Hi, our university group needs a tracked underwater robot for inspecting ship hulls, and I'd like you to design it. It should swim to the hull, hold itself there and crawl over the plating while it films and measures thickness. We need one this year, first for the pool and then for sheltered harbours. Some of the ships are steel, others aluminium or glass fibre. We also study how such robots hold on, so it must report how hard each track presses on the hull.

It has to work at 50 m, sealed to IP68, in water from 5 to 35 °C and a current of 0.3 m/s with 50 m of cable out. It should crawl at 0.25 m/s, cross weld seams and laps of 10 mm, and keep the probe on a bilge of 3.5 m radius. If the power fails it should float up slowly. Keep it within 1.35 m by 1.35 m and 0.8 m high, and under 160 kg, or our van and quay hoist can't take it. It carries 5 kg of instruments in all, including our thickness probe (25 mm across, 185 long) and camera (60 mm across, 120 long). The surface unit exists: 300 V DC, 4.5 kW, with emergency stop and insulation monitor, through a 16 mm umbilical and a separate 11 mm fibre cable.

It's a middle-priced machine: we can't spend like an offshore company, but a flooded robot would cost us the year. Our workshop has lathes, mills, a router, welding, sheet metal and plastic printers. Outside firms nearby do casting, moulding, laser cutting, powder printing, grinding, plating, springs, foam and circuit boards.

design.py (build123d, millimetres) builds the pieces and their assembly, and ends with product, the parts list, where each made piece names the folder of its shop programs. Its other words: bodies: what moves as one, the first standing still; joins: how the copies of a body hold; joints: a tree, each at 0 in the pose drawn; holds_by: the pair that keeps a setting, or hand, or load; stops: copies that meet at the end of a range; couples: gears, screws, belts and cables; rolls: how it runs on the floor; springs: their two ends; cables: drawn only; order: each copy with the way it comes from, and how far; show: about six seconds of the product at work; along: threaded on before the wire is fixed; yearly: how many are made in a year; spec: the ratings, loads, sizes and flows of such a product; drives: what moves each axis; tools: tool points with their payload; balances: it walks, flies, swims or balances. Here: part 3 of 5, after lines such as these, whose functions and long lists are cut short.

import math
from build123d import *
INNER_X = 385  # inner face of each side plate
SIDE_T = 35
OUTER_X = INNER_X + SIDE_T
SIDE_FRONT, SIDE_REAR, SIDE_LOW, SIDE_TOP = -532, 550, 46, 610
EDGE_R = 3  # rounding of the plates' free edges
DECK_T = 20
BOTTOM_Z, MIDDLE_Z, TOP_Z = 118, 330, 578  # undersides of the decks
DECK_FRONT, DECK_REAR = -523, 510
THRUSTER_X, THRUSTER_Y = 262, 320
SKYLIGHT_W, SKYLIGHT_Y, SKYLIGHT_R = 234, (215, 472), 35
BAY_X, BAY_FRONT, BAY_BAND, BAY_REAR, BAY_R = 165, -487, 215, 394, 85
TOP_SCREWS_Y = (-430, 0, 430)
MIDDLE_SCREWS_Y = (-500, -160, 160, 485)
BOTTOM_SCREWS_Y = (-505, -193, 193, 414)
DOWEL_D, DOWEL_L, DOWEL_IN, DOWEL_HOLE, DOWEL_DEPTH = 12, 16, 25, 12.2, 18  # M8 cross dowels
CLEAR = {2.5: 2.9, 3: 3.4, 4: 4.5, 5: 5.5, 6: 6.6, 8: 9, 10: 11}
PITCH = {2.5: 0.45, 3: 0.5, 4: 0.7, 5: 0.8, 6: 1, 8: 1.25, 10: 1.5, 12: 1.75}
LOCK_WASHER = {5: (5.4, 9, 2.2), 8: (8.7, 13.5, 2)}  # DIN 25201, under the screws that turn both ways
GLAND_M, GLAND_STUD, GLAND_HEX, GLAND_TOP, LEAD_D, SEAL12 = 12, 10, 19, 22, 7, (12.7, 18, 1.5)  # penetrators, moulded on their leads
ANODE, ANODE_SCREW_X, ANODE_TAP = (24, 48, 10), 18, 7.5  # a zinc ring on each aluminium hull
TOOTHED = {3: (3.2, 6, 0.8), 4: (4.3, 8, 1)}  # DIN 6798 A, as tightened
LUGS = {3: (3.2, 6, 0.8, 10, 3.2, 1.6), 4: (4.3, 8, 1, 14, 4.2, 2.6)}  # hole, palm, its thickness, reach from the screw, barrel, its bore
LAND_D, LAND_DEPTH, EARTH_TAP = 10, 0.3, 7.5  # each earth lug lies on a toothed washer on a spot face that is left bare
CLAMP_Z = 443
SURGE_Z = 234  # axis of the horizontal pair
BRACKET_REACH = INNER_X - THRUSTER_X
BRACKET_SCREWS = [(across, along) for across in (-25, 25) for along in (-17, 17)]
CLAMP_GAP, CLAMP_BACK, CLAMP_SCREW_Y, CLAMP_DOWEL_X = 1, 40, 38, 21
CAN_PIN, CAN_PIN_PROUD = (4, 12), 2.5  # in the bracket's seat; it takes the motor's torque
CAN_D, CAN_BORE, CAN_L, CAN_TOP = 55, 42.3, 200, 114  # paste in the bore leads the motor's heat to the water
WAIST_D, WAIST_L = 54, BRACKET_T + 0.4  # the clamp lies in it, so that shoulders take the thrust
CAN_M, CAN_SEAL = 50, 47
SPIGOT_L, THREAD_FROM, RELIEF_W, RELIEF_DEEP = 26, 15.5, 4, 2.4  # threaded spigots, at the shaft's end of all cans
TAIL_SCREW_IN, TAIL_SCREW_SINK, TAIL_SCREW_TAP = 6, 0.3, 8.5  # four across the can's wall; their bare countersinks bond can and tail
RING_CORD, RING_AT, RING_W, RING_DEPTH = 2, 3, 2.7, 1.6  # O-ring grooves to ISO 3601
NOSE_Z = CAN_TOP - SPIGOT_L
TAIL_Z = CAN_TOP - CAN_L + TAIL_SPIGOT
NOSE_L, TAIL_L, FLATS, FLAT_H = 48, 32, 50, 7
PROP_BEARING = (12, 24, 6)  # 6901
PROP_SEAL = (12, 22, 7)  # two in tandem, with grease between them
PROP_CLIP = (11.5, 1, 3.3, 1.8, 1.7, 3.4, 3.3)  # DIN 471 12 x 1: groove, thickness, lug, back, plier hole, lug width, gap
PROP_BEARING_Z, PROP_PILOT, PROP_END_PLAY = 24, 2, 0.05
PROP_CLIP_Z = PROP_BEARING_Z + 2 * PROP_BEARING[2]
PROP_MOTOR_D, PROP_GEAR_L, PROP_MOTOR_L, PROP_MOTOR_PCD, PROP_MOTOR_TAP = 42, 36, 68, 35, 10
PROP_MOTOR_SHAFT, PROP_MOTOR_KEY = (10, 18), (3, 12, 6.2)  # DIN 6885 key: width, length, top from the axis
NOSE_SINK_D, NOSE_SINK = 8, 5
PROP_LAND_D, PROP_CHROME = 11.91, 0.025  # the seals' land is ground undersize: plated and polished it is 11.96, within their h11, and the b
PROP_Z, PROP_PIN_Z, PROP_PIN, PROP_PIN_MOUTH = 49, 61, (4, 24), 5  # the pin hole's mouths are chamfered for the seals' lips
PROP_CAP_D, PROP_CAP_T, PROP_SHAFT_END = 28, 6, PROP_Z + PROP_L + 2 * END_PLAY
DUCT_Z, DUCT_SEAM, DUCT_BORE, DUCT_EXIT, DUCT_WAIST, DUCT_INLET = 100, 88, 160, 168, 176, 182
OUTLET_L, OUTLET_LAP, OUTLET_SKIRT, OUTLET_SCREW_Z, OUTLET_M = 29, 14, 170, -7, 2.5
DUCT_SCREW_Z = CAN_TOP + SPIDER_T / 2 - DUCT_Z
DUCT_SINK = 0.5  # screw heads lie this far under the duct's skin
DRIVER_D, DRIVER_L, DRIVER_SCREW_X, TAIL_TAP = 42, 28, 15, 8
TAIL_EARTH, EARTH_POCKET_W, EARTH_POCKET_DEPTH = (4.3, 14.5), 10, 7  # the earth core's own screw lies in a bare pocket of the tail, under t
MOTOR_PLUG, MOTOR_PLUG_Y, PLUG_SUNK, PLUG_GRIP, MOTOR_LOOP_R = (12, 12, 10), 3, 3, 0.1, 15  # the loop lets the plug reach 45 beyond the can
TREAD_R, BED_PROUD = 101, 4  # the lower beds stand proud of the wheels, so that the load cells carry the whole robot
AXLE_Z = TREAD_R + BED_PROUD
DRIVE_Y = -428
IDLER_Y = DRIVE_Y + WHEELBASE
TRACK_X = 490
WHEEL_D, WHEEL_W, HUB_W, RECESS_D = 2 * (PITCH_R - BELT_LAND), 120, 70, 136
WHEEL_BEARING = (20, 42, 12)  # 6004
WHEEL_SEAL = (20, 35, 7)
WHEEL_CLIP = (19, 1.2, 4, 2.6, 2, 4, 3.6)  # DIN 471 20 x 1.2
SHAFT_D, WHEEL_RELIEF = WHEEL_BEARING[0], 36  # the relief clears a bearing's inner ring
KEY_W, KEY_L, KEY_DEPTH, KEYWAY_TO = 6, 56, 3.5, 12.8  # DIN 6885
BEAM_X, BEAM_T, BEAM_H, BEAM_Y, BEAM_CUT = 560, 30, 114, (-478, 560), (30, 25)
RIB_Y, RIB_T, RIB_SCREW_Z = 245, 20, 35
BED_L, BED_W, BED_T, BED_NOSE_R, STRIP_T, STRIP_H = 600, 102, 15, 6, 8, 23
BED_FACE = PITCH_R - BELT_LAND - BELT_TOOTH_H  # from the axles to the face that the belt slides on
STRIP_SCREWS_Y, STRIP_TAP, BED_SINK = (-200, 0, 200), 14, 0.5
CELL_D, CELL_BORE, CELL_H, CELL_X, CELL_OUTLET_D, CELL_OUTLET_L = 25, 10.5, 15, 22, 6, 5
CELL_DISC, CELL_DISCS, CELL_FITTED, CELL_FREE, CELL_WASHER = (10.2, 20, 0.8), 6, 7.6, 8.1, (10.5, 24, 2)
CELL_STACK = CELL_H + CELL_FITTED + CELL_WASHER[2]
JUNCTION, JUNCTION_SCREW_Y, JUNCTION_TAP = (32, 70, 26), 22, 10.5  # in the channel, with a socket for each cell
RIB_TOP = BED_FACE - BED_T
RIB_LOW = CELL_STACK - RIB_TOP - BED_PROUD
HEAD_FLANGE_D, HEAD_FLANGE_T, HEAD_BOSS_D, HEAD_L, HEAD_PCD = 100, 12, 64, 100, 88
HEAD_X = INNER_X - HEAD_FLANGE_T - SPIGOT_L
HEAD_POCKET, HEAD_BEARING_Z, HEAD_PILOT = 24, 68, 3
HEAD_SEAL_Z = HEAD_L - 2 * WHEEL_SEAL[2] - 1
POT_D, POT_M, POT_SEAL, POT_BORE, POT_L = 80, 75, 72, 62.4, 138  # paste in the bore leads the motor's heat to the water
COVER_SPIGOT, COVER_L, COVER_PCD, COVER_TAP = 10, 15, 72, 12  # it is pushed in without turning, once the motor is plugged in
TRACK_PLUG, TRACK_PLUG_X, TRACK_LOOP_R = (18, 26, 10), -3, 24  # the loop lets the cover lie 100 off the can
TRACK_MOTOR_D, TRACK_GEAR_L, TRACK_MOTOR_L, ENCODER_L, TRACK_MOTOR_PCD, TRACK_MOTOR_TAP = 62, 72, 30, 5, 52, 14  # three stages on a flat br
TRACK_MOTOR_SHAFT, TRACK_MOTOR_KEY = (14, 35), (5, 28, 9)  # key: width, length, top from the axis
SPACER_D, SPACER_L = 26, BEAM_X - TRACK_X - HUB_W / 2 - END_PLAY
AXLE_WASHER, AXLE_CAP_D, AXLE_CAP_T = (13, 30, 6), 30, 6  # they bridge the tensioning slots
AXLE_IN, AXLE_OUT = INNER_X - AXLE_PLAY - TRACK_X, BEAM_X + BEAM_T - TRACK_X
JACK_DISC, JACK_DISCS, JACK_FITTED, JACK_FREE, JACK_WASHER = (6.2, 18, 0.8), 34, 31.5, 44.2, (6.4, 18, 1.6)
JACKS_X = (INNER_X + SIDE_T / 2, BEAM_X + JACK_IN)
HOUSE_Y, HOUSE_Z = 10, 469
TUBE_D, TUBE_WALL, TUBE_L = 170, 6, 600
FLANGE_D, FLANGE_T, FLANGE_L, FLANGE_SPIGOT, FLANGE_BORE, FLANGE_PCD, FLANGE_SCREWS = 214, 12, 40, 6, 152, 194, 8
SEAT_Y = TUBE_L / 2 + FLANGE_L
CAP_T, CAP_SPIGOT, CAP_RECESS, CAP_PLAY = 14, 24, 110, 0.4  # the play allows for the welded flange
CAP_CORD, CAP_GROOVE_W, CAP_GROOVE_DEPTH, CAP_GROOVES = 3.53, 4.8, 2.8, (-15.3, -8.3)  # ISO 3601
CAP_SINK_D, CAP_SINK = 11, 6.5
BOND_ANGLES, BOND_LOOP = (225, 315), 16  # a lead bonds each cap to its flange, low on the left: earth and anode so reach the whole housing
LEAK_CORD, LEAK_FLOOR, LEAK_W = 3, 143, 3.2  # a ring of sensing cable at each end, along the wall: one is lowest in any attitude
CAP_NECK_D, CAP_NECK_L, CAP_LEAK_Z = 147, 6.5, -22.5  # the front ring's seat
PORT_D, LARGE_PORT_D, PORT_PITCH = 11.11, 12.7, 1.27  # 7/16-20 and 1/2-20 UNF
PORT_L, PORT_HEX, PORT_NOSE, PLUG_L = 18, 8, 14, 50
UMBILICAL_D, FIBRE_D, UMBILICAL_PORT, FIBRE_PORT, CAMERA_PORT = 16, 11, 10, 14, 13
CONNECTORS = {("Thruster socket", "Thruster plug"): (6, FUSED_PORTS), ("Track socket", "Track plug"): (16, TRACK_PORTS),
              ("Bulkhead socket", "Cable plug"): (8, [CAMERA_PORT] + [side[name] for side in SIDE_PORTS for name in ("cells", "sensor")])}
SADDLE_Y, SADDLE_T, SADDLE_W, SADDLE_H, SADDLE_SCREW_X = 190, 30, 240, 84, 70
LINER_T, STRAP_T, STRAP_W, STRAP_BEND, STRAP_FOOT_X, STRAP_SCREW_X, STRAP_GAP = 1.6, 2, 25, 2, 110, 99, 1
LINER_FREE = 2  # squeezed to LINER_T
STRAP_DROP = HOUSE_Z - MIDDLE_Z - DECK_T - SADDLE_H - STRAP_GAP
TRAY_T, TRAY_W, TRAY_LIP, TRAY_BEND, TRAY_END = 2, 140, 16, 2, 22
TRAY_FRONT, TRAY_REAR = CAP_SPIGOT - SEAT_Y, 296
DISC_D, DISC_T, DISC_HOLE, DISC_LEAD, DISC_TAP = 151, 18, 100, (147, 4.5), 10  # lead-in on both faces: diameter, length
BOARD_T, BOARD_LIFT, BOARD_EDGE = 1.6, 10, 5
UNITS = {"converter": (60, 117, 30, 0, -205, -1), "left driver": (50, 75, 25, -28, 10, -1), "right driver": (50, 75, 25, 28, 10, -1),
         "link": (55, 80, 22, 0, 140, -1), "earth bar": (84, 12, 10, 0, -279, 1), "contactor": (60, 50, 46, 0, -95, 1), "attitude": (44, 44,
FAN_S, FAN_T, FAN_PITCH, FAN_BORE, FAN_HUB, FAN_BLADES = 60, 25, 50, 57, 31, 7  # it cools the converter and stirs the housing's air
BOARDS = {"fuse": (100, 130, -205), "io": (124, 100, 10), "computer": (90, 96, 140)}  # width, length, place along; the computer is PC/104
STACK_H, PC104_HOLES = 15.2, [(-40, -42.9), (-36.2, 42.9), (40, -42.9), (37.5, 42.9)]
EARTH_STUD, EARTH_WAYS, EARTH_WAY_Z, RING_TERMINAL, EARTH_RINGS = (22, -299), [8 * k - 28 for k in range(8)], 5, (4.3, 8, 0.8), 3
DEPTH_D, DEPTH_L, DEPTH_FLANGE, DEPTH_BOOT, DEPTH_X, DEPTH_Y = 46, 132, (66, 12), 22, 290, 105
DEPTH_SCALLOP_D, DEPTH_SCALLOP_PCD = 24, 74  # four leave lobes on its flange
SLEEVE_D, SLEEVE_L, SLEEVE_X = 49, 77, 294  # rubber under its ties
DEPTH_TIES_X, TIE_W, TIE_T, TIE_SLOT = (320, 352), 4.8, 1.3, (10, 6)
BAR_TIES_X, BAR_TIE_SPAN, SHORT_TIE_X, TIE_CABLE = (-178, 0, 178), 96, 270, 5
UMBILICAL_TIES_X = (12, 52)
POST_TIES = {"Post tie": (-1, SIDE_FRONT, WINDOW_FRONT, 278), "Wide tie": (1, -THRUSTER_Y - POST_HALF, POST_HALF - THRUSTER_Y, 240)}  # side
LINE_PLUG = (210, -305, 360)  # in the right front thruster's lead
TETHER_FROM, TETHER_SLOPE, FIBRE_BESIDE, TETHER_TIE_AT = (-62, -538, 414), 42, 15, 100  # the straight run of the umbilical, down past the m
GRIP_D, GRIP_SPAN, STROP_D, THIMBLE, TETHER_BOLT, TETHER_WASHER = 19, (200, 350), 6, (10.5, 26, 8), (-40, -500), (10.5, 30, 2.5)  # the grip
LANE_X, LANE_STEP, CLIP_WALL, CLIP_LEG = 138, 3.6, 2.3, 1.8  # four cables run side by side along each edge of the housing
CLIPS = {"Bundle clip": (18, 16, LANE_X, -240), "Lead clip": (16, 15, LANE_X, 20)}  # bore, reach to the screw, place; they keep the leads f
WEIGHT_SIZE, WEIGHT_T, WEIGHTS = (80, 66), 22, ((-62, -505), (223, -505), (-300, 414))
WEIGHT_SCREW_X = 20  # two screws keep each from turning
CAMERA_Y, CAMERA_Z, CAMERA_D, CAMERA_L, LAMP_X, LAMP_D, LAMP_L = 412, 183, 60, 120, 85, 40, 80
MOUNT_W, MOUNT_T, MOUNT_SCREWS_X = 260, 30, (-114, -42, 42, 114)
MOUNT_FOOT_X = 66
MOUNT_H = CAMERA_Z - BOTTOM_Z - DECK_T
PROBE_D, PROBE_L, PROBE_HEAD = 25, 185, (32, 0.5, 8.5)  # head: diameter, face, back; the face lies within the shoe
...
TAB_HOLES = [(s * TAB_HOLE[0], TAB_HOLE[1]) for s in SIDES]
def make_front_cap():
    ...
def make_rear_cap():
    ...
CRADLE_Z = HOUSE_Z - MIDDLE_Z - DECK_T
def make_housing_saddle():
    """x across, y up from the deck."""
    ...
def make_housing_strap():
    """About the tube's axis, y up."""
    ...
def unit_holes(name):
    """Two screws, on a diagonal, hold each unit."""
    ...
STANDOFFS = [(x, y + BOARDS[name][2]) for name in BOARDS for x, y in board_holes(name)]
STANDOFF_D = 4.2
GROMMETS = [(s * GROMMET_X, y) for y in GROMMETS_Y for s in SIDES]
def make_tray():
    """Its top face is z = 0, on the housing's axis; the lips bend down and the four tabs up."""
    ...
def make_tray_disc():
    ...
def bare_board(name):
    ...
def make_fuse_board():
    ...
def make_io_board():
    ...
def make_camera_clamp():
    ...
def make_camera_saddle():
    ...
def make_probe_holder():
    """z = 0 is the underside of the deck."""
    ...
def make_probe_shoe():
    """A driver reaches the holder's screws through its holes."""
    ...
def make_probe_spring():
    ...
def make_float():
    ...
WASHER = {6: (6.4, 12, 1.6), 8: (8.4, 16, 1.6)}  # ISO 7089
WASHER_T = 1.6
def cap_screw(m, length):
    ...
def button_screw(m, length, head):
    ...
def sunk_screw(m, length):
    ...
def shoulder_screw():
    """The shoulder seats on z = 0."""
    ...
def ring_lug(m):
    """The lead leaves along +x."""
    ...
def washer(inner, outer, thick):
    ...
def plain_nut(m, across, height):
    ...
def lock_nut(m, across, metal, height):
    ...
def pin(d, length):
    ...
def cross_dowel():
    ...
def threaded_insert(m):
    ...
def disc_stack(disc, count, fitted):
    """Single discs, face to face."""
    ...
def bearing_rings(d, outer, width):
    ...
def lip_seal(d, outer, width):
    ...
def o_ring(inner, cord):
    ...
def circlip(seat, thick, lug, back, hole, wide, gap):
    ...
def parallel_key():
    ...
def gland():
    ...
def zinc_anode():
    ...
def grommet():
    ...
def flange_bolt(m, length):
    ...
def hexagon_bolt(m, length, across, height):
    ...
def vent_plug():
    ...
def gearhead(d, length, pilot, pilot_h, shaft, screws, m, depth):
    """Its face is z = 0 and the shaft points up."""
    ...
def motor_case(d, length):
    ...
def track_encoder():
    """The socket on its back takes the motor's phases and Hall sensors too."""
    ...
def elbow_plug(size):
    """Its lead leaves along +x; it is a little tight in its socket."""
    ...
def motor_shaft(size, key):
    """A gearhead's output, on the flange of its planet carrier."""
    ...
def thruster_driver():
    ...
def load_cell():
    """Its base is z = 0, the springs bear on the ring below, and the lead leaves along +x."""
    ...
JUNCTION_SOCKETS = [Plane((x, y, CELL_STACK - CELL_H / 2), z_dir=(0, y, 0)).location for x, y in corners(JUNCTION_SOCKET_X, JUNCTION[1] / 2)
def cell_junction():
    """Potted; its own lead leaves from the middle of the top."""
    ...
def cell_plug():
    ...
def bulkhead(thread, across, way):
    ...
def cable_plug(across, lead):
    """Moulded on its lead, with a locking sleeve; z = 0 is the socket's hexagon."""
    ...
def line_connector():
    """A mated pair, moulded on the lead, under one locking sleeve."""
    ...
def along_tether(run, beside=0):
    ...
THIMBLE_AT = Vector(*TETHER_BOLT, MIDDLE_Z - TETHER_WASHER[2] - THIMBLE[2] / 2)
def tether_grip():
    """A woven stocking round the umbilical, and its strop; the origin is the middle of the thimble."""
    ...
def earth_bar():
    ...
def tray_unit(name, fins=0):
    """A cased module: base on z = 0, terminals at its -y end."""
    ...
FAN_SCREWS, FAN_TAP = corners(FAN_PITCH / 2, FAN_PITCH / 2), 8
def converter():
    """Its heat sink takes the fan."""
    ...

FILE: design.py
def fan_frame():
    """The air leaves at z = 0, between three struts."""
    with BuildPart() as frame:
        with BuildSketch():
            RectangleRounded(FAN_S, FAN_S, 4)
            Circle(FAN_BORE / 2, mode=Mode.SUBTRACT)
            with Locations(*FAN_SCREWS):
                Circle(4.3 / 2, mode=Mode.SUBTRACT)
        extrude(amount=FAN_T)
        with BuildSketch():
            Circle(FAN_HUB / 2)
            with PolarLocations(FAN_S / 4, 3):
                Rectangle(FAN_S / 2 - 1, 4)
        extrude(amount=3)
    return frame.part


def fan_rotor():
    with BuildPart() as rotor:
        rod(FAN_HUB, 3.1, FAN_T - 0.5)
        for k in range(FAN_BLADES):
            with Locations(Rot(0, 0, 360 * k / FAN_BLADES) * Pos(FAN_S / 3, 0, FAN_T / 2 + 1) * Rot(60, 0, 0)):
                Box(FAN_S / 4, 18, 1.2)
    return rotor.part


def p_clip(d, reach):
    """Round a bundle that runs along y; its screw is at x = reach."""
    with BuildPart() as clip:
        with BuildSketch(Plane.XZ):
            Rectangle(reach + 6, CLIP_LEG, align=Align.MIN)
            with Locations((0, d / 2 + CLIP_WALL)):
                Circle(d / 2 + CLIP_WALL)
                Circle(d / 2, mode=Mode.SUBTRACT)
        extrude(amount=6, both=True)
        bore((reach, 0, 0), UP, 5.3, CLIP_LEG)
    return clip.part


def computer():
    """PC/104 processor card with a serial card and a heat sink on its bus."""
    outline, (w, length, _) = bare_board("computer"), BOARDS["computer"]
    with BuildPart() as stack:
        extrude(outline, BOARD_T)
        with Locations((0, -length / 2 + 14, BOARD_T)):
            Box(w - 20, 10, STACK_H, align=(Align.CENTER, Align.CENTER, Align.MIN))
        with Locations((0, 0, BOARD_T + STACK_H)):
            Box(w - 20, length - 18, BOARD_T, align=(Align.CENTER, Align.CENTER, Align.MIN))
            with GridLocations(6, 0, 8, 1):
                Box(2, 50, 16, align=(Align.CENTER, Align.CENTER, Align.MIN))
    return stack.part


def depth_sensor():
    with BuildPart() as sensor:
        turned([(DEPTH_D, 0, 3), (DEPTH_D, DEPTH_L), (DEPTH_FLANGE[0], DEPTH_L), (DEPTH_FLANGE[0], DEPTH_L + DEPTH_FLANGE[1], 2), (22, DEPTH_L + DEPTH_FLANGE[1]),
                (22, DEPTH_L + DEPTH_FLANGE[1] + 4)])
        bore((0, 0, DEPTH_L + DEPTH_FLANGE[1] + 4), DOWN, 6, 10)
        for x, y in ring_of(DEPTH_SCALLOP_PCD, 4):
            bore((x, y, DEPTH_L), UP, DEPTH_SCALLOP_D, DEPTH_FLANGE[1])
    return sensor.part


def sensor_boot():
    with BuildPart() as boot:
        turned([(10, -DEPTH_BOOT), (DEPTH_D - 8, -4), (DEPTH_D - 8, 0)])
    return boot.part


def lens_can(d, length):
    """Camera or lamp: the window looks up z, the cable leaves below."""
    with BuildPart() as can:
        turned([(12, -length / 2 - 14), (16, -length / 2), (d, -length / 2, 3), (d, length / 2 - 14), (d + 6, length / 2 - 14), (d + 6, length / 2, 1.5)],
               [(0, -length / 2 - 14), (0, length / 2 - 5), (d - 8, length / 2 - 5), (d - 8, length / 2)])
    return can.part


def lens(d):
    with BuildPart() as glass:
        rod(d - 8, -5, -1)
    return glass.part


PROBE_CLIPS_Z = (BOTTOM_Z + HOLDER_UP + PROBE_OUT, SHOE_SEAT)


def probe():
    d, face, back = PROBE_HEAD
    with BuildPart() as body:
        turned([(d, face, 0.5), (d, back), (PROBE_D, back), (PROBE_D, PROBE_L, 1), (12, PROBE_L), (8, PROBE_L + 10)])
        for z in PROBE_CLIPS_Z:
            groove(PROBE_CLIP[0], PROBE_D, z, PROBE_CLIP[1] + 0.1)
    return body.part


def trim_weight():
    with BuildPart() as weight:
        with BuildSketch():
            SlotOverall(*WEIGHT_SIZE)
        extrude(amount=WEIGHT_T)
        fillet(weight.faces().filter_by(Axis.Z).edges(), 6)
        for s in SIDES:
            bore((s * WEIGHT_SCREW_X, 0, 0), UP, CLEAR[6], WEIGHT_T)
    return weight.part


def cable_tie(points):
    """Closed round a polygon of (x, y, corner radius); its head lies on the last side."""
    bundle = rounded(points)
    (x0, y0, _), (x1, y1, _) = points[-1], points[0]
    with BuildPart() as tie:
        with BuildSketch():
            add(bundle)
            offset(amount=TIE_T, kind=Kind.INTERSECTION)
            with Locations(((x0 + x1) / 2, (y0 + y1) / 2)):
                Rectangle(10, 8)
            add(bundle, mode=Mode.SUBTRACT)
        extrude(amount=TIE_W / 2, both=True)
    return tie.part


def bar_tie(span):
    """Round the bottom deck's front bar and the cable ahead of it."""
    return cable_tie([(-TIE_CABLE, 0, 2.5), (span, 0, 0), (span, DECK_T, 0), (-TIE_CABLE, DECK_T, 2.5)])


def umbilical_tie():
    """Round the top deck's front bar and the two cables that arch over it."""
    bar = -SKYLIGHT_Y[1] - DECK_FRONT
    return cable_tie([(-41, 21, FIBRE_D / 2), (0, 0, 0), (bar, 0, 0), (bar, DECK_T, 0), (-17, 55, UMBILICAL_D / 2)])


def post_tie(name):
    """Round a post of the side plate, and the lead on its inner face."""
    _, front, rear, _ = POST_TIES[name]
    half = (rear - front) / 2
    return cable_tie([(SIDE_T, half, EDGE_R), (-LEAD_D, half, EDGE_R), (-LEAD_D, -half, EDGE_R), (SIDE_T, -half, EDGE_R)])


def tether_tie():
    """It lashes the fibre to the umbilical."""
    near, far = UMBILICAL_D / 2, FIBRE_BESIDE + FIBRE_D / 2
    return cable_tie([(-far, -near, near - 0.1), (near, -near, near - 0.1), (near, near, near - 0.1), (-far, near, near - 0.1)])


def sensor_tie():
    r = SLEEVE_D / 2
    return cable_tie([(-r, -r - DECK_T, 0), (r, -r - DECK_T, 0), (r, r, r - 0.1), (-r, r, r - 0.1)])


# ================================================================ places
def facing(at, way, x_dir=None):
    return Plane(at, x_dir=x_dir, z_dir=way).location


def lift(z):
    return Pos(0, 0, z)


FLIP = Rot(180, 0, 0)
DECKS = ((TOP_Z, TOP_SCREWS_Y), (MIDDLE_Z, MIDDLE_SCREWS_Y), (BOTTOM_Z, BOTTOM_SCREWS_Y))
DECK_TOP = MIDDLE_Z + DECK_T
THRUSTER_NAMES = ("left front", "left rear", "right front", "right rear", "left surge", "right surge")
TRACK_NAMES = ("left", "right")
THRUSTER_PLANES = [Plane((x, y, CLAMP_Z), (math.copysign(1, x), 0, 0), UP) for x, y in corners(THRUSTER_X, THRUSTER_Y)]
THRUSTER_PLANES += [Plane((s * THRUSTER_X, 0, SURGE_Z), (s, 0, 0), (0, -1, 0)) for s in SIDES]
RIGHT_HANDED, LEFT_HANDED = (0, 3, 5), (1, 2, 4)
THRUSTERS = [plane.location for plane in THRUSTER_PLANES]
NOSES = [t * lift(NOSE_Z) for t in THRUSTERS]
TAILS = [t * lift(TAIL_Z) * FLIP for t in THRUSTERS]
DRIVES = [facing((0, DRIVE_Y, AXLE_Z), (s, 0, 0), UP) for s in SIDES]  # z is the distance from the robot's middle
IDLERS = [facing((0, IDLER_Y, AXLE_Z), (s, 0, 0), UP) for s in SIDES]
HEADS = [d * lift(HEAD_X) for d in DRIVES]
POTS = [h * lift(SPIGOT_L) * FLIP for h in HEADS]
COVERS = [p * lift(POT_L - COVER_SPIGOT) for p in POTS]
COVER_SEATS = [c * Pos(x, y, COVER_L) for c in COVERS for x, y in COVER_SCREWS]
MOTOR_FACES = [h * lift(HEAD_POCKET) for h in HEADS]
ENCODER_BACKS = [m * lift(-TRACK_GEAR_L - TRACK_MOTOR_L - ENCODER_L) * FLIP for m in MOTOR_FACES]
DRIVER_TOPS = [t * FLIP * lift(DRIVER_L) for t in TAILS]
TAIL_EARTHS = [t * facing((*TAIL_EARTH, EARTH_POCKET_DEPTH), DOWN, (0, -1, 0)) for t in TAILS]
RIBS = [facing((x, y, AXLE_Z), (0, -1, 0), (1, 0, 0)) for x, y in corners(TRACK_X, RIB_Y)]
CELLS = [facing((x + s * CELL_X, y, AXLE_Z + RIB_LOW), UP, cell_way(s, y)) for x, y in corners(TRACK_X, RIB_Y) for s in SIDES]  # z = 0 is the rib's lower edge
JUNCTIONS = [Pos(s * TRACK_X, 0, AXLE_Z + RIB_LOW - CELL_STACK) for s in SIDES]
CELL_PLUGS = [j * JUNCTION_SOCKETS[k] for j in JUNCTIONS for k in (0, 2, 1, 3)]  # in the order of the cells
BEDS = [facing((s * TRACK_X, 0, AXLE_Z + z), way, (s, 0, 0)) for s in SIDES for way, z in ((DOWN, -BED_FACE - BED_PROUD), (UP, BED_FACE))]  # x points outboard
STRIPS = [b * facing((s * (BED_W + STRIP_T) / 2, 0, -BED_T), (s, 0, 0), (0, s, 0)) for b in BEDS for s in SIDES]
WHEEL_BEARINGS = [place for d, i in zip(DRIVES, IDLERS) for place in (d * lift(BEAM_X), i * lift(TRACK_X - HUB_W / 2), i * lift(TRACK_X + AXLE_COLLAR))]
PROP_BEARINGS = [n * lift(PROP_BEARING_Z + k * PROP_BEARING[2]) for n in NOSES for k in range(2)]
DECK_SEATS = [facing((s * OUTER_X, y, z + DECK_T / 2), (s, 0, 0)) for z, ys in DECKS for s in SIDES for y in ys]
UPPER_SEATS = 2 * (len(TOP_SCREWS_Y) + len(MIDDLE_SCREWS_Y))
RIB_SEATS = [facing((s * INNER_X, y, AXLE_Z + z), (-s, 0, 0)) for s in SIDES for y, z in corners(RIB_Y, RIB_SCREW_Z)]

BEAM_SEATS = [facing((s * (BEAM_X + BEAM_T), y, AXLE_Z + z), (s, 0, 0)) for s in SIDES for y, z in corners(RIB_Y, RIB_SCREW_Z)]
BRACKET_SEATS = [t * facing((BRACKET_REACH + SIDE_T, y, z), (1, 0, 0)) for t in THRUSTERS for y, z in BRACKET_SCREWS]
CLAMP_SEATS = [t * facing((-CLAMP_BACK, s * CLAMP_SCREW_Y, 0), (-1, 0, 0)) for t in THRUSTERS for s in SIDES]
HEAD_SEATS = [d * Pos(x, y, OUTER_X) for d in DRIVES for x, y in HEAD_SCREWS]
WHEEL_SEATS = [d * Pos(x, y, TRACK_X + HUB_W / 2) for d in DRIVES for x, y in HUB_HOLES]
JACK_SEATS = [facing((s * x, y, AXLE_Z), (0, 1, 0)) for s in SIDES for x, y in zip(JACKS_X, (SIDE_REAR, BEAM_Y[1]))]
SEATS = [facing((0, HOUSE_Y + s * SEAT_Y, HOUSE_Z), (0, s, 0), (-s, 0, 0)) for s in SIDES]  # front and rear of the housing
CAP_SEATS = [seat * Pos(x, y, CAP_T - CAP_SINK) for seat in SEATS for x, y in FLANGE_HOLES]
FLANGES = [seat * Rot(0, 0, angle - BOND_ANGLES[0]) for seat, angle in zip(SEATS, BOND_ANGLES)]
BONDS = [seat * Rot(0, 0, angle) * Pos(FLANGE_PCD / 2, 0) * land for seat, angle in zip(SEATS, BOND_ANGLES) for land in (lift(CAP_T - LAND_DEPTH), lift(LAND_DEPTH - FLANGE_T) * FLIP)]
CAP_EARTH = SEATS[0] * facing((0, 0, LAND_DEPTH), DOWN, (0, 1, 0))
SOCKETS = [SEATS[0] * Pos(x, y, CAP_T) for x, y in PORT_PLACES]
THRUSTER_SOCKETS, TRACK_SOCKETS, LEAD_SOCKETS = [[SOCKETS[port] for port in ports] for _, ports in CONNECTORS.values()]
ANODES = [t * lift(TAIL_L) for t in TAILS] + [c * lift(COVER_L) for c in COVERS] + [SEATS[1] * lift(CAP_T)]
CRADLES = [facing((0, s * SADDLE_Y, HOUSE_Z), (0, -1, 0), (1, 0, 0)) for s in SIDES]
STRAP_SEATS = [Pos(x, y, HOUSE_Z - STRAP_DROP + STRAP_T) for y, x in corners(SADDLE_Y, STRAP_SCREW_X)]
TRAY = Pos(0, HOUSE_Y, HOUSE_Z)
ON_TRAY = {name: TRAY * facing((x, y, 0 if side > 0 else -TRAY_T), (0, 0, side), (side, 0, 0)) for name, (*_, x, y, side) in UNITS.items()}
FAN_Z = -TRAY_T - UNITS["converter"][2]
FAN = TRAY * facing((0, UNITS["converter"][4], FAN_Z), DOWN, (-1, 0, 0))
ON_POSTS = {name: TRAY * Pos(0, y, BOARD_LIFT) for name, (*_, y) in BOARDS.items()}
EYES = [facing((x, CAMERA_Y, CAMERA_Z), (0, 1, 0)) for x in (0, -LAMP_X, LAMP_X)]
MOUNT_TOP = CAMERA_Z + MOUNT_H
MOUNT_SEATS = [Pos(s * MOUNT_FOOT_X, CAMERA_Y, BOTTOM_Z) * FLIP for s in SIDES]
CAMERA_SEATS = [Pos(x, CAMERA_Y, MOUNT_TOP) for x in MOUNT_SCREWS_X]
HOLDER_SEATS = [Pos(x, y, BOTTOM_Z - HOLDER_T) * FLIP for x, y in HOLDER_SCREWS]
FLOAT_Z = MIDDLE_Z - FLOAT_T
DEPTH_Z = DECK_TOP + SLEEVE_D / 2
CLIP_AT = {name: [facing((s * x, y, DECK_TOP), UP, (-s, 0, 0)) for s in SIDES] for name, (*_, x, y) in CLIPS.items()}
BAR_TIE_AT = [facing((x, DECK_FRONT, BOTTOM_Z), (1, 0, 0), (0, 1, 0)) for x in (*BAR_TIES_X, SHORT_TIE_X)]
POST_TIE_AT = {name: facing((s * INNER_X, (front + rear) / 2, z), UP, (s, 0, 0)) for name, (s, front, rear, z) in POST_TIES.items()}
TETHER_NUT_Z = MIDDLE_Z - 2 * TETHER_WASHER[2] - THIMBLE[2]

if __name__ == "__main__":
    side_plate, bracket, clamp, can, nose, tail = make_side_plate(), make_thruster_bracket(), make_thruster_clamp(), make_thruster_can(), make_thruster_nose(), make_thruster_tail()
    prop_sleeve, prop_shaft, spider, duct, prop_cap = make_thruster_sleeve(), make_propeller_shaft(), make_strut_spider(), make_duct(), make_propeller_cap()
    propeller, left_propeller, outlet, outlet_screw = make_propeller(), make_left_propeller(), make_duct_outlet(), button_screw(OUTLET_M, 8, 4.7)
    head, pot, drive_sleeve, drive_shaft, axle = make_drive_head(), make_drive_can(), make_drive_sleeve(), make_drive_shaft(), make_idler_axle()
    spacer, collar, drive_wheel, idler_wheel, belt = make_wheel_spacer(), make_end_collar(), make_drive_wheel(), make_idler_wheel(), make_track_belt()
    beam, rib, bed, load_bed, strip, hub = make_track_beam(), make_track_rib(), make_slide_bed(), make_load_bed(), make_guide_strip(), make_wheel_hub()
    flange, saddle, strap = make_housing_flange(), make_housing_saddle(), make_housing_strap()
    prop_inner, prop_outer = bearing_rings(*PROP_BEARING)
    wheel_inner, wheel_outer = bearing_rings(*WHEEL_BEARING)
    prop_gear, prop_motor = gearhead(PROP_MOTOR_D, PROP_GEAR_L, PROP_BEARING[1] - 0.05, PROP_PILOT, PROP_MOTOR_SHAFT[0], NOSE_SCREWS, 4, PROP_MOTOR_TAP), motor_case(PROP_MOTOR_D, PROP_MOTOR_L)
    track_gear, track_motor = gearhead(TRACK_MOTOR_D, TRACK_GEAR_L, WHEEL_BEARING[1] - 0.05, HEAD_PILOT, TRACK_MOTOR_SHAFT[0], TRACK_MOTOR_SCREWS, 5, TRACK_MOTOR_TAP), motor_case(TRACK_MOTOR_D, TRACK_MOTOR_L)
    prop_output, track_output = motor_shaft(PROP_MOTOR_SHAFT, PROP_MOTOR_KEY), motor_shaft(TRACK_MOTOR_SHAFT, TRACK_MOTOR_KEY)
    encoder, driver, cell, key = track_encoder(), thruster_driver(), load_cell(), parallel_key()
    cover, cover_ring, track_plug, motor_plug, tail_screw = make_drive_cover(), o_ring(POT_BORE - 2 * RING_DEPTH, RING_CORD), elbow_plug(TRACK_PLUG), elbow_plug(MOTOR_PLUG), sunk_screw(3, 10)
    cell_spring, cell_washer, junction, junction_plug = disc_stack(CELL_DISC, CELL_DISCS, CELL_FITTED), washer(*CELL_WASHER), cell_junction(), cell_plug()
    toothed, lug = {m: washer(*size) for m, size in TOOTHED.items()}, {m: ring_lug(m) for m in LUGS}
    on_toothed, on_lug = {m: lift(TOOTHED[m][2]) for m in LUGS}, {m: lift(TOOTHED[m][2] + LUGS[m][2]) for m in LUGS}
    prop_seal, wheel_seal, prop_clip, wheel_clip = lip_seal(PROP_LAND_D, *PROP_SEAL[1:]), lip_seal(*WHEEL_SEAL), circlip(*PROP_CLIP), circlip(*WHEEL_CLIP)
    can_ring, pot_ring, cap_ring = o_ring(CAN_SEAL - 2 * RING_DEPTH, RING_CORD), o_ring(POT_SEAL - 2 * RING_DEPTH, RING_CORD), o_ring(FLANGE_BORE - 2 * CAP_GROOVE_DEPTH, CAP_CORD)
    dowel, cable_gland, socket, plug, drive_pin, standoff = cross_dowel(), gland(), bulkhead(PORT_D, 16, 6), cable_plug(16, LEAD_D), pin(*PROP_PIN), washer(3, STANDOFF_D, BOARD_LIFT + TRAY_T)
    large_socket, large_plug = bulkhead(LARGE_PORT_D, 19, 8), cable_plug(19, LEAD_D)
    screw = {size: cap_screw(*size) for size in ((3, 6), (3, 8), (3, 30), (4, 8), (4, 10), (4, 12), (4, 16), (4, 20), (4, 30), (4, 35), (4, 50), (5, 12), (5, 16), (5, 90),
                                                 (6, 16), (6, 25), (6, 30), (6, 35), (6, 45), (6, 60), (6, 70), (8, 30), (8, 65), (8, 70), (8, 150))}
    button, duct_screw, bed_screw, cell_screw, saddle_screw = button_screw(8, 70, 14), sunk_screw(4, 25), sunk_screw(6, 30), shoulder_screw(), sunk_screw(8, 40)
    washer6, washer8, seal4, seal5, seal12 = washer(*WASHER[6]), washer(*WASHER[8]), washer(4.5, 7, 1), washer(5.7, 9, 1), washer(*SEAL12)
    axle_cap, penny8, thick12, nut12, jack_screw = make_axle_cap(), washer(8.4, 40, 1.5), washer(*AXLE_WASHER), lock_nut(12, 18, 10.8, 14.6), hexagon_bolt(6, 80, 10, 4)
    liner, track_driver, lamp, lamp_lens, weight = washer(TUBE_D, TUBE_D + 2 * LINER_FREE, SADDLE_T), tray_unit("left driver", 5), lens_can(LAMP_D, LAMP_L), lens(LAMP_D), trim_weight()
    long_tie, depth_tie, top_tie, tray_grommet, clamp_bolt = bar_tie(BAR_TIE_SPAN), sensor_tie(), umbilical_tie(), grommet(), flange_bolt(8, 70)
    bundle_clip, lead_clip = [p_clip(d, reach) for d, reach, *_ in CLIPS.values()]
    lock5, lock8, on_washer = washer(*LOCK_WASHER[5]), washer(*LOCK_WASHER[8]), lift(WASHER_T)
    insert6, insert8, can_pin, anode, jack_spring, jack_washer = threaded_insert(6), threaded_insert(8), pin(*CAN_PIN), zinc_anode(), disc_stack(JACK_DISC, JACK_DISCS, JACK_FITTED), washer(*JACK_WASHER)
    leak_ring, ring_terminal, probe_clip, tether_washer = o_ring(LEAK_FLOOR, LEAK_CORD), washer(*RING_TERMINAL), circlip(*PROBE_CLIP), washer(*TETHER_WASHER)
    assembly = Compound(children=[
        lift(BOTTOM_Z) * make_bottom_deck(),  # Bottom deck-1
        lift(MIDDLE_Z) * make_middle_deck(),  # Middle deck-1
        lift(TOP_Z) * make_top_deck(),  # Top deck-1
        *[facing((s * (INNER_X + SIDE_T / 2), 0, 0), (1, 0, 0), (0, 1, 0)) * side_plate for s in SIDES],  # Side plate
        *[Pos(x, y, z + DOWEL_DEPTH - DOWEL_L) * FLIP * dowel for z, ys in DECKS for x, y in dowel_places(ys)],  # Deck dowel
        *[seat * washer8 for seat in DECK_SEATS],  # Deck washer
        *[seat * on_washer * screw[8, 70] for seat in DECK_SEATS[:UPPER_SEATS]],  # Deck screw
        *[seat * on_washer * button for seat in DECK_SEATS[UPPER_SEATS:]],  # Bottom deck screw
        *[t * bracket for t in THRUSTERS],  # Thruster bracket
        *[t * facing((x, y, z), (0, y, 0), (1, 0, 0)) * lift(DOWEL_L / 2) * dowel for t in THRUSTERS for x, y, z, _ in BRACKET_DOWELS],  # Bracket dowel
        *[t * facing((WAIST_D / 2 - CAN_PIN_PROUD, 0, 0), (1, 0, 0)) * can_pin for t in THRUSTERS],  # Bracket pin
        *[seat * washer8 for seat in BRACKET_SEATS],  # Bracket washer
        *[seat * on_washer * screw[8, 70] for seat in BRACKET_SEATS],  # Bracket screw
        *[t * clamp for t in THRUSTERS],  # Thruster clamp
        *[seat * clamp_bolt for seat in CLAMP_SEATS],  # Clamp screw
        *[t * lift(CAN_TOP - CAN_L) * can for t in THRUSTERS],  # Thruster can
        *[n * nose for n in NOSES],  # Thruster nose
        *[t * tail for t in TAILS],  # Thruster tail
        *[end * lift(RING_AT + RING_W / 2) * can_ring for pair in zip(NOSES, TAILS) for end in pair],  # Thruster O-ring
        *[t * lift(TAIL_L) * seal12 for t in TAILS],  # Thruster gland seal
        *[t * lift(TAIL_L + SEAL12[2]) * cable_gland for t in TAILS],  # Thruster gland
        *[t * facing((x, y, CAN_TOP - CAN_L + TAIL_SCREW_IN), (x, y, 0)) * tail_screw for t in THRUSTERS for x, y in ring_of(CAN_D - 2 * TAIL_SCREW_SINK, 4, 45)],  # Tail screw
        *[land * toothed[3] for land in TAIL_EARTHS],  # Tail earth washer
        *[land * on_toothed[3] * lug[3] for land in TAIL_EARTHS],  # Tail earth lug
        *[land * on_lug[3] * screw[3, 8] for land in TAIL_EARTHS],  # Tail earth screw
        *[t * FLIP * driver for t in TAILS],  # Thruster driver
        *[top * Pos(0, MOTOR_PLUG_Y, -PLUG_SUNK) * motor_plug for top in DRIVER_TOPS],  # Motor plug
        *[t * FLIP * Pos(s * DRIVER_SCREW_X, 0, DRIVER_L - 4) * screw[3, 30] for t in TAILS for s in SIDES],  # Driver screw
        *[n * prop_gear for n in NOSES],  # Thruster gearhead
        *[n * lift(-PROP_GEAR_L) * prop_motor for n in NOSES],  # Thruster motor
        *[n * prop_output for n in NOSES],  # Thruster output
        *[n * Pos(x, y, NOSE_L - NOSE_SINK) * seal4 for n in NOSES for x, y in NOSE_SCREWS],  # Nose screw seal
        *[n * Pos(x, y, NOSE_L - NOSE_SINK + 1) * screw[4, 50] for n in NOSES for x, y in NOSE_SCREWS],  # Nose screw
        *[n * lift(PROP_PILOT) * prop_sleeve for n in NOSES],  # Thruster sleeve
        *[n * prop_shaft for n in NOSES],  # Propeller shaft
        *[place * prop_inner for place in PROP_BEARINGS],  # Thruster bearing inner
        *[place * prop_outer for place in PROP_BEARINGS],  # Thruster bearing outer
        *[n * lift(PROP_CLIP_Z) * prop_clip for n in NOSES],  # Thruster circlip
        *[n * lift(NOSE_SEAL_Z + k * PROP_SEAL[2]) * prop_seal for n in NOSES for k in range(2)],  # Thruster seal
        *[t * lift(CAN_TOP) * spider for t in THRUSTERS],  # Strut spider
        *[t * lift(DUCT_Z) * duct for t in THRUSTERS],  # Duct
        *[t * Rot(0, 0, 90 * k) * facing((DUCT_INLET / 2 - DUCT_SINK, 0, DUCT_Z + DUCT_SCREW_Z), (1, 0, 0)) * duct_screw for t in THRUSTERS for k in range(4)],  # Duct screw
        *[t * lift(DUCT_Z + DUCT_SEAM) * outlet for t in THRUSTERS],  # Duct outlet
        *[t * facing((x, y, DUCT_Z + DUCT_SEAM + OUTLET_SCREW_Z), (x, y, 0)) * outlet_screw for t in THRUSTERS for x, y in ring_of(DUCT_WAIST, 4, 45)],  # Outlet screw
        *[n * facing((-PROP_PIN[1] / 2, 0, PROP_PIN_Z), (1, 0, 0)) * drive_pin for n in NOSES],  # Drive pin
        *[NOSES[k] * lift(PROP_Z) * propeller for k in RIGHT_HANDED],  # Propeller
        *[NOSES[k] * lift(PROP_Z) * left_propeller for k in LEFT_HANDED],  # Left propeller
        *[n * lift(PROP_SHAFT_END) * prop_cap for n in NOSES],  # Propeller cap
        *[n * lift(PROP_SHAFT_END + PROP_CAP_T) * lock5 for n in NOSES],  # Propeller washer
        *[n * lift(PROP_SHAFT_END + PROP_CAP_T + LOCK_WASHER[5][2]) * screw[5, 16] for n in NOSES],  # Propeller screw
        *[h * head for h in HEADS],  # Drive head
        *[p * pot for p in POTS],  # Drive can
        *[h * lift(RING_AT + RING_W / 2) * pot_ring for h in HEADS],  # Drive O-ring
        *[c * cover for c in COVERS],  # Drive cover
        *[c * lift(RING_AT + RING_W / 2) * cover_ring for c in COVERS],  # Cover O-ring
        *[seat * toothed[4] for seat in COVER_SEATS],  # Cover washer
        *[seat * on_toothed[4] * screw[4, 16] for seat in COVER_SEATS],  # Cover screw
        *[c * lift(COVER_L) * seal12 for c in COVERS],  # Drive gland seal
        *[c * lift(COVER_L + SEAL12[2]) * cable_gland for c in COVERS],  # Drive gland
        *[back * Pos(TRACK_PLUG_X, 0, TRACK_PLUG[2] - PLUG_SUNK) * FLIP * track_plug for back in ENCODER_BACKS],  # Drive plug
        *[m * track_gear for m in MOTOR_FACES],  # Track gearhead
        *[m * lift(-TRACK_GEAR_L) * track_motor for m in MOTOR_FACES],  # Track motor
        *[m * lift(-TRACK_GEAR_L - TRACK_MOTOR_L) * encoder for m in MOTOR_FACES],  # Track encoder
        *[m * track_output for m in MOTOR_FACES],  # Track output
        *[h * Pos(x, y, HEAD_L) * seal5 for h in HEADS for x, y in TRACK_MOTOR_SCREWS],  # Motor screw seal
        *[h * Pos(x, y, HEAD_L + 1) * screw[5, 90] for h in HEADS for x, y in TRACK_MOTOR_SCREWS],  # Motor screw
        *[m * lift(HEAD_PILOT) * drive_sleeve for m in MOTOR_FACES],  # Drive sleeve
        *[h * drive_shaft for h in HEADS],  # Drive shaft
        *[h * lift(z) * wheel_clip for h in HEADS for _, _, z, _ in DRIVE_SHAFT_GROOVES],  # Drive circlip
        *[h * lift(HEAD_SEAL_Z + k * WHEEL_SEAL[2]) * wheel_seal for h in HEADS for k in range(2)],  # Drive seal
        *[seat * washer6 for seat in HEAD_SEATS],  # Head washer
        *[seat * on_washer * screw[6, 45] for seat in HEAD_SEATS],  # Head screw
        *[h * lift(HEAD_BEARING_Z) * wheel_inner for h in HEADS],  # Head bearing inner
        *[h * lift(HEAD_BEARING_Z) * wheel_outer for h in HEADS],  # Head bearing outer
        *[place * wheel_inner for place in WHEEL_BEARINGS],  # Wheel bearing inner
        *[place * wheel_outer for place in WHEEL_BEARINGS],  # Wheel bearing outer
        *[d * Pos(SHAFT_D / 2 - KEY_DEPTH, 0, TRACK_X) * key for d in DRIVES],  # Wheel key
        *[d * lift(TRACK_X) * drive_wheel for d in DRIVES],  # Drive wheel
        *[d * lift(TRACK_X) * hub for d in DRIVES],  # Wheel hub
        *[seat * washer6 for seat in WHEEL_SEATS],  # Wheel washer
        *[seat * on_washer * screw[6, 70] for seat in WHEEL_SEATS],  # Wheel screw
        *[i * lift(TRACK_X) * idler_wheel for i in IDLERS],  # Idler wheel
        *[i * lift(TRACK_X) * axle for i in IDLERS],  # Idler axle
        *[place * spacer for d, i in zip(DRIVES, IDLERS) for place in (d * lift(BEAM_X - SPACER_L), i * lift(OUTER_X), i * lift(BEAM_X - SPACER_L))],  # Wheel spacer
        *[d * lift(BEAM_X + WHEEL_BEARING[2]) * collar for d in DRIVES],  # End collar
        *[d * lift(BEAM_X + BEAM_T) * lock8 for d in DRIVES],  # Shaft washer
        *[d * lift(BEAM_X + BEAM_T + LOCK_WASHER[8][2]) * screw[8, 30] for d in DRIVES],  # Shaft screw
        *[i * lift(TRACK_X + AXLE_IN) * FLIP * thick12 for i in IDLERS],  # Axle washer
        *[i * lift(TRACK_X + AXLE_IN - AXLE_WASHER[2]) * FLIP * nut12 for i in IDLERS],  # Axle nut
        *[i * lift(BEAM_X + BEAM_T) * axle_cap for i in IDLERS],  # Axle cap
        *[i * lift(BEAM_X + BEAM_T + AXLE_CAP_T) * screw[6, 16] for i in IDLERS],  # Axle screw
        *[seat * lift(z) * jack_washer for z in (0, JACK_WASHER[2] + JACK_FITTED) for seat in JACK_SEATS],  # Jack washer
        *[seat * lift(JACK_WASHER[2]) * jack_spring for seat in JACK_SEATS],  # Jack spring
        *[seat * lift(2 * JACK_WASHER[2] + JACK_FITTED) * jack_screw for seat in JACK_SEATS],  # Jack screw
        *[facing((s * TRACK_X, DRIVE_Y, AXLE_Z), (1, 0, 0), (0, 1, 0)) * belt for s in SIDES],  # Track belt
        *[facing((s * BEAM_X, 0, AXLE_Z), (s, 0, 0), (0, 1, 0)) * beam for s in SIDES],  # Track beam
        *[r * rib for r in RIBS],  # Track rib
        *[r * Pos(x, y, DOWEL_L / 2) * dowel for r in RIBS for x, y in RIB_DOWELS],  # Rib dowel
        *[place * FLIP * insert8 for place in CELLS],  # Cell insert
        *[Pos(x, y, AXLE_Z + RIB_TOP) * insert6 for x, y in corners(TRACK_X, RIB_Y)],  # Bed insert
        *[seat * washer8 for seat in RIB_SEATS],  # Rib washer
        *[seat * on_washer * screw[8, 70] for seat in RIB_SEATS],  # Rib screw
        *[seat * washer8 for seat in BEAM_SEATS],  # Beam washer
        *[seat * on_washer * screw[8, 65] for seat in BEAM_SEATS],  # Beam screw
        *[place * cell for place in CELLS],  # Load cell
        *[place * lift(-CELL_H - CELL_FITTED) * cell_spring for place in CELLS],  # Cell spring
        *[place * lift(-CELL_STACK) * cell_washer for place in CELLS],  # Cell washer
        *[j * junction for j in JUNCTIONS],  # Cell junction
        *[j * Pos(x, y, JUNCTION[2]) * screw[4, 35] for j in JUNCTIONS for x, y in JUNCTION_SCREWS],  # Junction screw
        *[place * junction_plug for place in CELL_PLUGS],  # Cell plug
        *[b * load_bed for b in BEDS[0::2]],  # Load bed
        *[b * bed for b in BEDS[1::2]],  # Slide bed
        *[place * FLIP * cell_screw for place in CELLS],  # Cell screw
        *[b * Pos(x, y, -BED_SINK) * bed_screw for b in BEDS[1::2] for x, y in BED_SCREWS],  # Bed screw
        *[place * strip for place in STRIPS],  # Guide strip
        *[place * Pos(x, BED_T / 2, STRIP_T / 2) * screw[4, 20] for place in STRIPS for x in STRIP_SCREWS_Y],  # Strip screw
        facing((0, HOUSE_Y, HOUSE_Z), (0, 1, 0)) * make_housing_tube(),  # Housing tube-1
        *[place * flange for place in FLANGES],  # Housing flange
        SEATS[0] * make_front_cap(),  # Front cap-1
        SEATS[1] * make_rear_cap(),  # Rear cap-1
        *[seat * lift(z + CAP_GROOVE_W / 2) * cap_ring for seat in SEATS for z in CAP_GROOVES],  # Cap O-ring
        *[seat * screw[6, 30] for seat in CAP_SEATS],  # Cap screw
        *[land * toothed[4] for land in BONDS],  # Bond washer
        *[land * on_toothed[4] * lug[4] for land in BONDS],  # Bond lug
        *[land * on_lug[4] * screw[4, 8] for land in BONDS],  # Bond screw
        CAP_EARTH * toothed[4],  # Cap earth washer-1
        CAP_EARTH * on_toothed[4] * lug[4],  # Cap earth lug-1
        CAP_EARTH * on_lug[4] * screw[4, 8],  # Cap earth screw-1
        SEATS[1] * lift(CAP_T) * seal12,  # Vent seal-1
        SEATS[1] * lift(CAP_T + SEAL12[2]) * vent_plug(),  # Vent plug-1
        *[place * anode for place in ANODES],  # Anode
        *[place * Pos(x, y, ANODE[2]) * screw[4, 16] for place in ANODES for x, y in ANODE_SCREWS],  # Anode screw
        *[place * socket for place in THRUSTER_SOCKETS],  # Thruster socket
        *[place * lift(PORT_HEX) * plug for place in THRUSTER_SOCKETS],  # Thruster plug
        *[place * large_socket for place in TRACK_SOCKETS],  # Track socket
        *[place * lift(PORT_HEX) * large_plug for place in TRACK_SOCKETS],  # Track plug
        *[place * socket for place in LEAD_SOCKETS],  # Bulkhead socket
        *[place * lift(PORT_HEX) * plug for place in LEAD_SOCKETS],  # Cable plug
        SOCKETS[FIBRE_PORT] * socket,  # Fibre socket-1
        SOCKETS[FIBRE_PORT] * lift(PORT_HEX) * cable_plug(16, FIBRE_D),  # Fibre plug-1
        SOCKETS[UMBILICAL_PORT] * large_socket,  # Umbilical socket-1
        SOCKETS[UMBILICAL_PORT] * lift(PORT_HEX) * cable_plug(19, UMBILICAL_D),  # Umbilical plug-1
        facing(LINE_PLUG, (0, 1, 0)) * line_connector(),  # Line plug-1

        Pos(THIMBLE_AT) * tether_grip(),  # Tether grip-1
        *[Pos(*TETHER_BOLT, z) * tether_washer for z in (DECK_TOP, MIDDLE_Z - TETHER_WASHER[2], TETHER_NUT_Z)],  # Tether washer
        Pos(*TETHER_BOLT, DECK_TOP + TETHER_WASHER[2]) * button_screw(10, 50, 17.5),  # Tether screw-1
        Pos(*TETHER_BOLT, TETHER_NUT_Z) * FLIP * lock_nut(10, 16, 8.4, 11.4),  # Tether nut-1
        *[c * Pos(0, -CRADLE_Z) * saddle for c in CRADLES],  # Housing saddle
        *[Pos(x, y, DECK_TOP) * FLIP * insert8 for y, x in corners(SADDLE_Y, SADDLE_SCREW_X)],  # Saddle insert
        *[Pos(x, y, DECK_TOP + SADDLE_H) * insert6 for y, x in corners(SADDLE_Y, STRAP_SCREW_X)],  # Strap insert
        *[Pos(x, y, MIDDLE_Z) * FLIP * saddle_screw for x, y in SADDLE_SCREWS],  # Saddle screw
        *[c * lift(-SADDLE_T / 2) * liner for c in CRADLES],  # Saddle liner
        *[c * strap for c in CRADLES],  # Housing strap
        *[seat * screw[6, 16] for seat in STRAP_SEATS],  # Strap screw
        TRAY * make_tray(),  # Tray-1
        TRAY * facing((0, TRAY_REAR, 0), (0, 1, 0), (1, 0, 0)) * make_tray_disc(),  # Tray disc-1
        *[TRAY * facing((x, y - way * TRAY_T, z), (0, -way, 0)) * screw[4, 10] for y, way in ((TRAY_FRONT, -1), (TRAY_REAR, 1)) for x, z in TAB_HOLES],  # Tray screw
        *[TRAY * Pos(x, y, -TRAY_T) * standoff for x, y in STANDOFFS],  # Standoff
        *[TRAY * Pos(x, y, BOARD_LIFT + BOARD_T) * screw[3, 6] for x, y in STANDOFFS],  # Board screw
        *[TRAY * Pos(x, y) * tray_grommet for x, y in GROMMETS],  # Grommet
        TRAY * Pos(*EARTH_STUD, -TRAY_T) * FLIP * screw[4, 12],  # Earth stud-1
        *[TRAY * Pos(*EARTH_STUD, k * RING_TERMINAL[2]) * ring_terminal for k in range(EARTH_RINGS)],  # Earth ring terminal
        TRAY * Pos(*EARTH_STUD, EARTH_RINGS * RING_TERMINAL[2]) * lock_nut(4, 7, 3.2, 5),  # Earth nut-1
        ON_TRAY["earth bar"] * earth_bar(),  # Earth bar-1
        ON_POSTS["fuse"] * make_fuse_board(),  # Fuse board-1
        ON_POSTS["io"] * make_io_board(),  # IO board-1
        ON_POSTS["computer"] * computer(),  # Computer-1
        ON_TRAY["converter"] * converter(),  # Converter-1
        FAN * fan_frame(),  # Fan frame-1
        FAN * fan_rotor(),  # Fan rotor-1
        *[FAN * Pos(x, y, FAN_T) * screw[4, 30] for x, y in FAN_SCREWS],  # Fan screw
        *[ON_TRAY[name + " driver"] * track_driver for name in TRACK_NAMES],  # Track driver
        ON_TRAY["link"] * tray_unit("link"),  # Fibre link-1
        *[place * leak_ring for place in (SEATS[0] * lift(CAP_LEAK_Z + LEAK_W / 2), TRAY * facing((0, TRAY_REAR + DISC_T / 2, 0), (0, 1, 0)))],  # Leak probe
        ON_TRAY["contactor"] * tray_unit("contactor"),  # Contactor-1
        ON_TRAY["attitude"] * tray_unit("attitude"),  # Attitude sensor-1
        *[ON_TRAY[name] * Pos(x, y, -TRAY_T) * FLIP * screw[3, 8] for name in UNITS for x, y in unit_holes(name)],  # Unit screw
        facing((DEPTH_X, DEPTH_Y, DEPTH_Z), (1, 0, 0)) * depth_sensor(),  # Depth sensor-1
        facing((DEPTH_X, DEPTH_Y, DEPTH_Z), (1, 0, 0)) * sensor_boot(),  # Sensor boot-1
        facing((SLEEVE_X, DEPTH_Y, DEPTH_Z), (1, 0, 0)) * washer(DEPTH_D, SLEEVE_D, SLEEVE_L),  # Sensor sleeve-1
        *[facing((x, DEPTH_Y, DEPTH_Z), (1, 0, 0), (0, 1, 0)) * depth_tie for x in DEPTH_TIES_X],  # Sensor tie
        *[place * bundle_clip for place in CLIP_AT["Bundle clip"]],  # Bundle clip
        *[place * lead_clip for place in CLIP_AT["Lead clip"]],  # Lead clip
        *[Pos(x, y, DECK_TOP + CLIP_LEG) * screw[5, 12] for x, y in CLIP_SCREWS],  # Clip screw
        *[place * long_tie for place in BAR_TIE_AT[:-1]],  # Bar tie
        BAR_TIE_AT[-1] * bar_tie(BAY_FRONT - DECK_FRONT),  # Short tie-1
        *[facing((x, DECK_FRONT, TOP_Z), (1, 0, 0), (0, 1, 0)) * top_tie for x in UMBILICAL_TIES_X],  # Umbilical tie
        POST_TIE_AT["Post tie"] * post_tie("Post tie"),  # Post tie-1
        POST_TIE_AT["Wide tie"] * post_tie("Wide tie"),  # Wide tie-1
        facing(along_tether(TETHER_TIE_AT), along_tether(1) - along_tether(0), (0, 1, 0)) * tether_tie(),  # Tether tie-1
        *[Pos(x, y, BOTTOM_Z) * FLIP * insert6 for x, y in WEIGHT_SCREWS],  # Weight insert
        *[Pos(x, y, BOTTOM_Z - WEIGHT_T) * weight for x, y in WEIGHTS],  # Trim weight
        *[Pos(x, y, BOTTOM_Z - WEIGHT_T) * FLIP * screw[6, 35] for x, y in WEIGHT_SCREWS],  # Weight screw
        facing((0, CAMERA_Y, CAMERA_Z - MOUNT_H), (0, -1, 0), (1, 0, 0)) * make_camera_saddle(),  # Camera saddle-1
        *[Pos(s * MOUNT_FOOT_X, CAMERA_Y, CAMERA_Z - MOUNT_H) * FLIP * insert6 for s in SIDES],  # Mount insert
        *[Pos(x, CAMERA_Y, CAMERA_Z - CLAMP_GAP) * insert6 for x in MOUNT_SCREWS_X],  # Clamp insert
        facing((0, CAMERA_Y, MOUNT_TOP), (0, 1, 0), (1, 0, 0)) * make_camera_clamp(),  # Camera clamp-1
        *[seat * washer6 for seat in MOUNT_SEATS],  # Mount washer
        *[seat * on_washer * screw[6, 35] for seat in MOUNT_SEATS],  # Mount screw
        *[seat * washer6 for seat in CAMERA_SEATS],  # Camera washer
        *[seat * on_washer * screw[6, 60] for seat in CAMERA_SEATS],  # Camera screw
        EYES[0] * lens_can(CAMERA_D, CAMERA_L),  # Camera-1
        EYES[0] * lift(CAMERA_L / 2) * lens(CAMERA_D),  # Camera window-1
        *[eye * lamp for eye in EYES[1:]],  # Lamp
        *[eye * lift(LAMP_L / 2) * lamp_lens for eye in EYES[1:]],  # Lamp lens
        *[Pos(x, y, BOTTOM_Z) * FLIP * insert6 for x, y in HOLDER_SCREWS],  # Holder insert
        lift(BOTTOM_Z) * make_probe_holder(),  # Probe holder-1
        *[seat * washer6 for seat in HOLDER_SEATS],  # Holder washer
        *[seat * on_washer * screw[6, 25] for seat in HOLDER_SEATS],  # Holder screw
        probe(),  # Ultrasonic probe-1
        make_probe_shoe(),  # Probe shoe-1
        lift(SHOE_SEAT) * make_probe_spring(),  # Probe spring-1
        *[lift(z) * probe_clip for z in PROBE_CLIPS_Z],  # Probe circlip
        Pos(*GUIDE_AT, SHOE_T) * plain_nut(GUIDE_M, *GUIDE_NUT),  # Probe guide nut-1
        Pos(*GUIDE_AT, SHOE_T - GUIDE_IN + GUIDE_L) * cap_screw(GUIDE_M, GUIDE_L),  # Probe guide screw-1
        *[Pos(x, y, MIDDLE_Z) * FLIP * insert8 for x, y in FLOAT_SCREWS],  # Float insert
        lift(FLOAT_Z) * make_float(),  # Float-1
        *[Pos(x, y, FLOAT_Z) * FLIP * penny8 for x, y in FLOAT_SCREWS],  # Float washer
        *[Pos(x, y, FLOAT_Z - 1.5) * FLIP * screw[8, 150] for x, y in FLOAT_SCREWS],  # Float screw
    ])


# ================================================================ product
def each(name, unit=0, count=1):
    """The copies of a piece that belong to one unit, counted from 0."""
    return [f"{name}-{unit * count + k + 1}" for k in range(count)]


def one(name, unit=0):
    return f"{name}-{unit + 1}"


def put(copies, way=None, travel=None, **more):
    return {"put": [copies] if isinstance(copies, str) else copies, **({"from": list(way), "travel": travel} if way else {}), **more}


def thread(male, d, start, end, pitch=None):
    start, end = [(0, 0, p) if isinstance(p, (int, float)) else p for p in (start, end)]
    return {"male": male, "d": d, "pitch": pitch or PITCH[d], "from": list(start), "to": list(end)}


def made(folder, material, finish, threads=(), **more):
    return {"folder": folder, "material": material, "finish": finish, **({"threads": list(threads)} if threads else {}), **more}


def bought(name, finish="stainless steel", material=None, grams=None, threads=(), **more):
    given = {"material": material, "grams": grams, "threads": list(threads)}
    return {"bought": name, "finish": finish, **{k: v for k, v in given.items() if v}, **more}


def propeller_of(k):
    return one("Propeller", RIGHT_HANDED.index(k)) if k in RIGHT_HANDED else one("Left propeller", LEFT_HANDED.index(k))


def bearing(name, k):
    return [one(name + " inner", k), one(name + " outer", k)]


def screwed(name, unit, count, way, travel=130):
    return [put(each(name + " washer", unit, count), way, 20), put(each(name + " screw", unit, count), way, travel)]


def anode_steps(k, way):
    return [put(one("Anode", k), way, 30), put(each("Anode screw", k, 2), way, 20)]


def lug_steps(name, k, way):
    return [put(one(f"{name} {part}", k), way, 15) for part in ("washer", "lug", "screw")]


def thruster_steps(k):
    plane = THRUSTER_PLANES[k]
    out, back, radial = plane.z_dir, -plane.z_dir, (plane.x_dir, plane.y_dir, -plane.x_dir, -plane.y_dir)
    diagonal = [(radial[i] + radial[(i + 1) % 4]).normalized() for i in range(4)]
    return {"group": f"thruster {k + 1}", "steps": [
        put([one("Thruster gearhead", k), one("Thruster motor", k), one("Thruster output", k)]), put(one("Propeller shaft", k), out, 25),
        put(one("Thruster sleeve", k), out, 150), put(bearing("Thruster bearing", 2 * k), out, 130), put(bearing("Thruster bearing", 2 * k + 1), out, 130), put(one("Thruster circlip", k), out, 120),
        {"group": f"nose {k + 1}", "steps": [put(one("Thruster nose", k)), *[put(copy, out, 20) for copy in each("Thruster seal", k, 2)], put(one("Thruster O-ring", 2 * k), back, 15)]},
        put(f"@nose {k + 1}", out, 150), put(each("Nose screw seal", k, 4), out, 15), put(each("Nose screw", k, 4), out, 60),
        put(one("Strut spider", k), back, 150), put(one("Thruster can", k), back, 140),
        {"group": f"tail {k + 1}", "steps": [put(one("Thruster tail", k)), put(one("Thruster gland seal", k), back, 10), put(one("Thruster gland", k), back, 15), put(one("Thruster O-ring", 2 * k + 1), out, 15),
                                             *lug_steps("Tail earth", k, out), put(one("Thruster driver", k), out, 15), put(each("Driver screw", k, 2), out, 40), put(one("Motor plug", k), out, 10)]},
        put(f"@tail {k + 1}", back, 65), *[put(copy, way, 15) for copy, way in zip(each("Tail screw", k, 4), diagonal)], *anode_steps(k, back),
        put(one("Duct", k), out, 140), *[put(copy, way, 30) for copy, way in zip(each("Duct screw", k, 4), radial)],
        put(one("Drive pin", k), radial[0], 25), put(propeller_of(k), out, 105), put(one("Propeller cap", k), out, 15), *screwed("Propeller", k, 1, out, 25),
        put(one("Duct outlet", k), out, 65), *[put(copy, way, 15) for copy, way in zip(each("Outlet screw", k, 4), diagonal)]]}
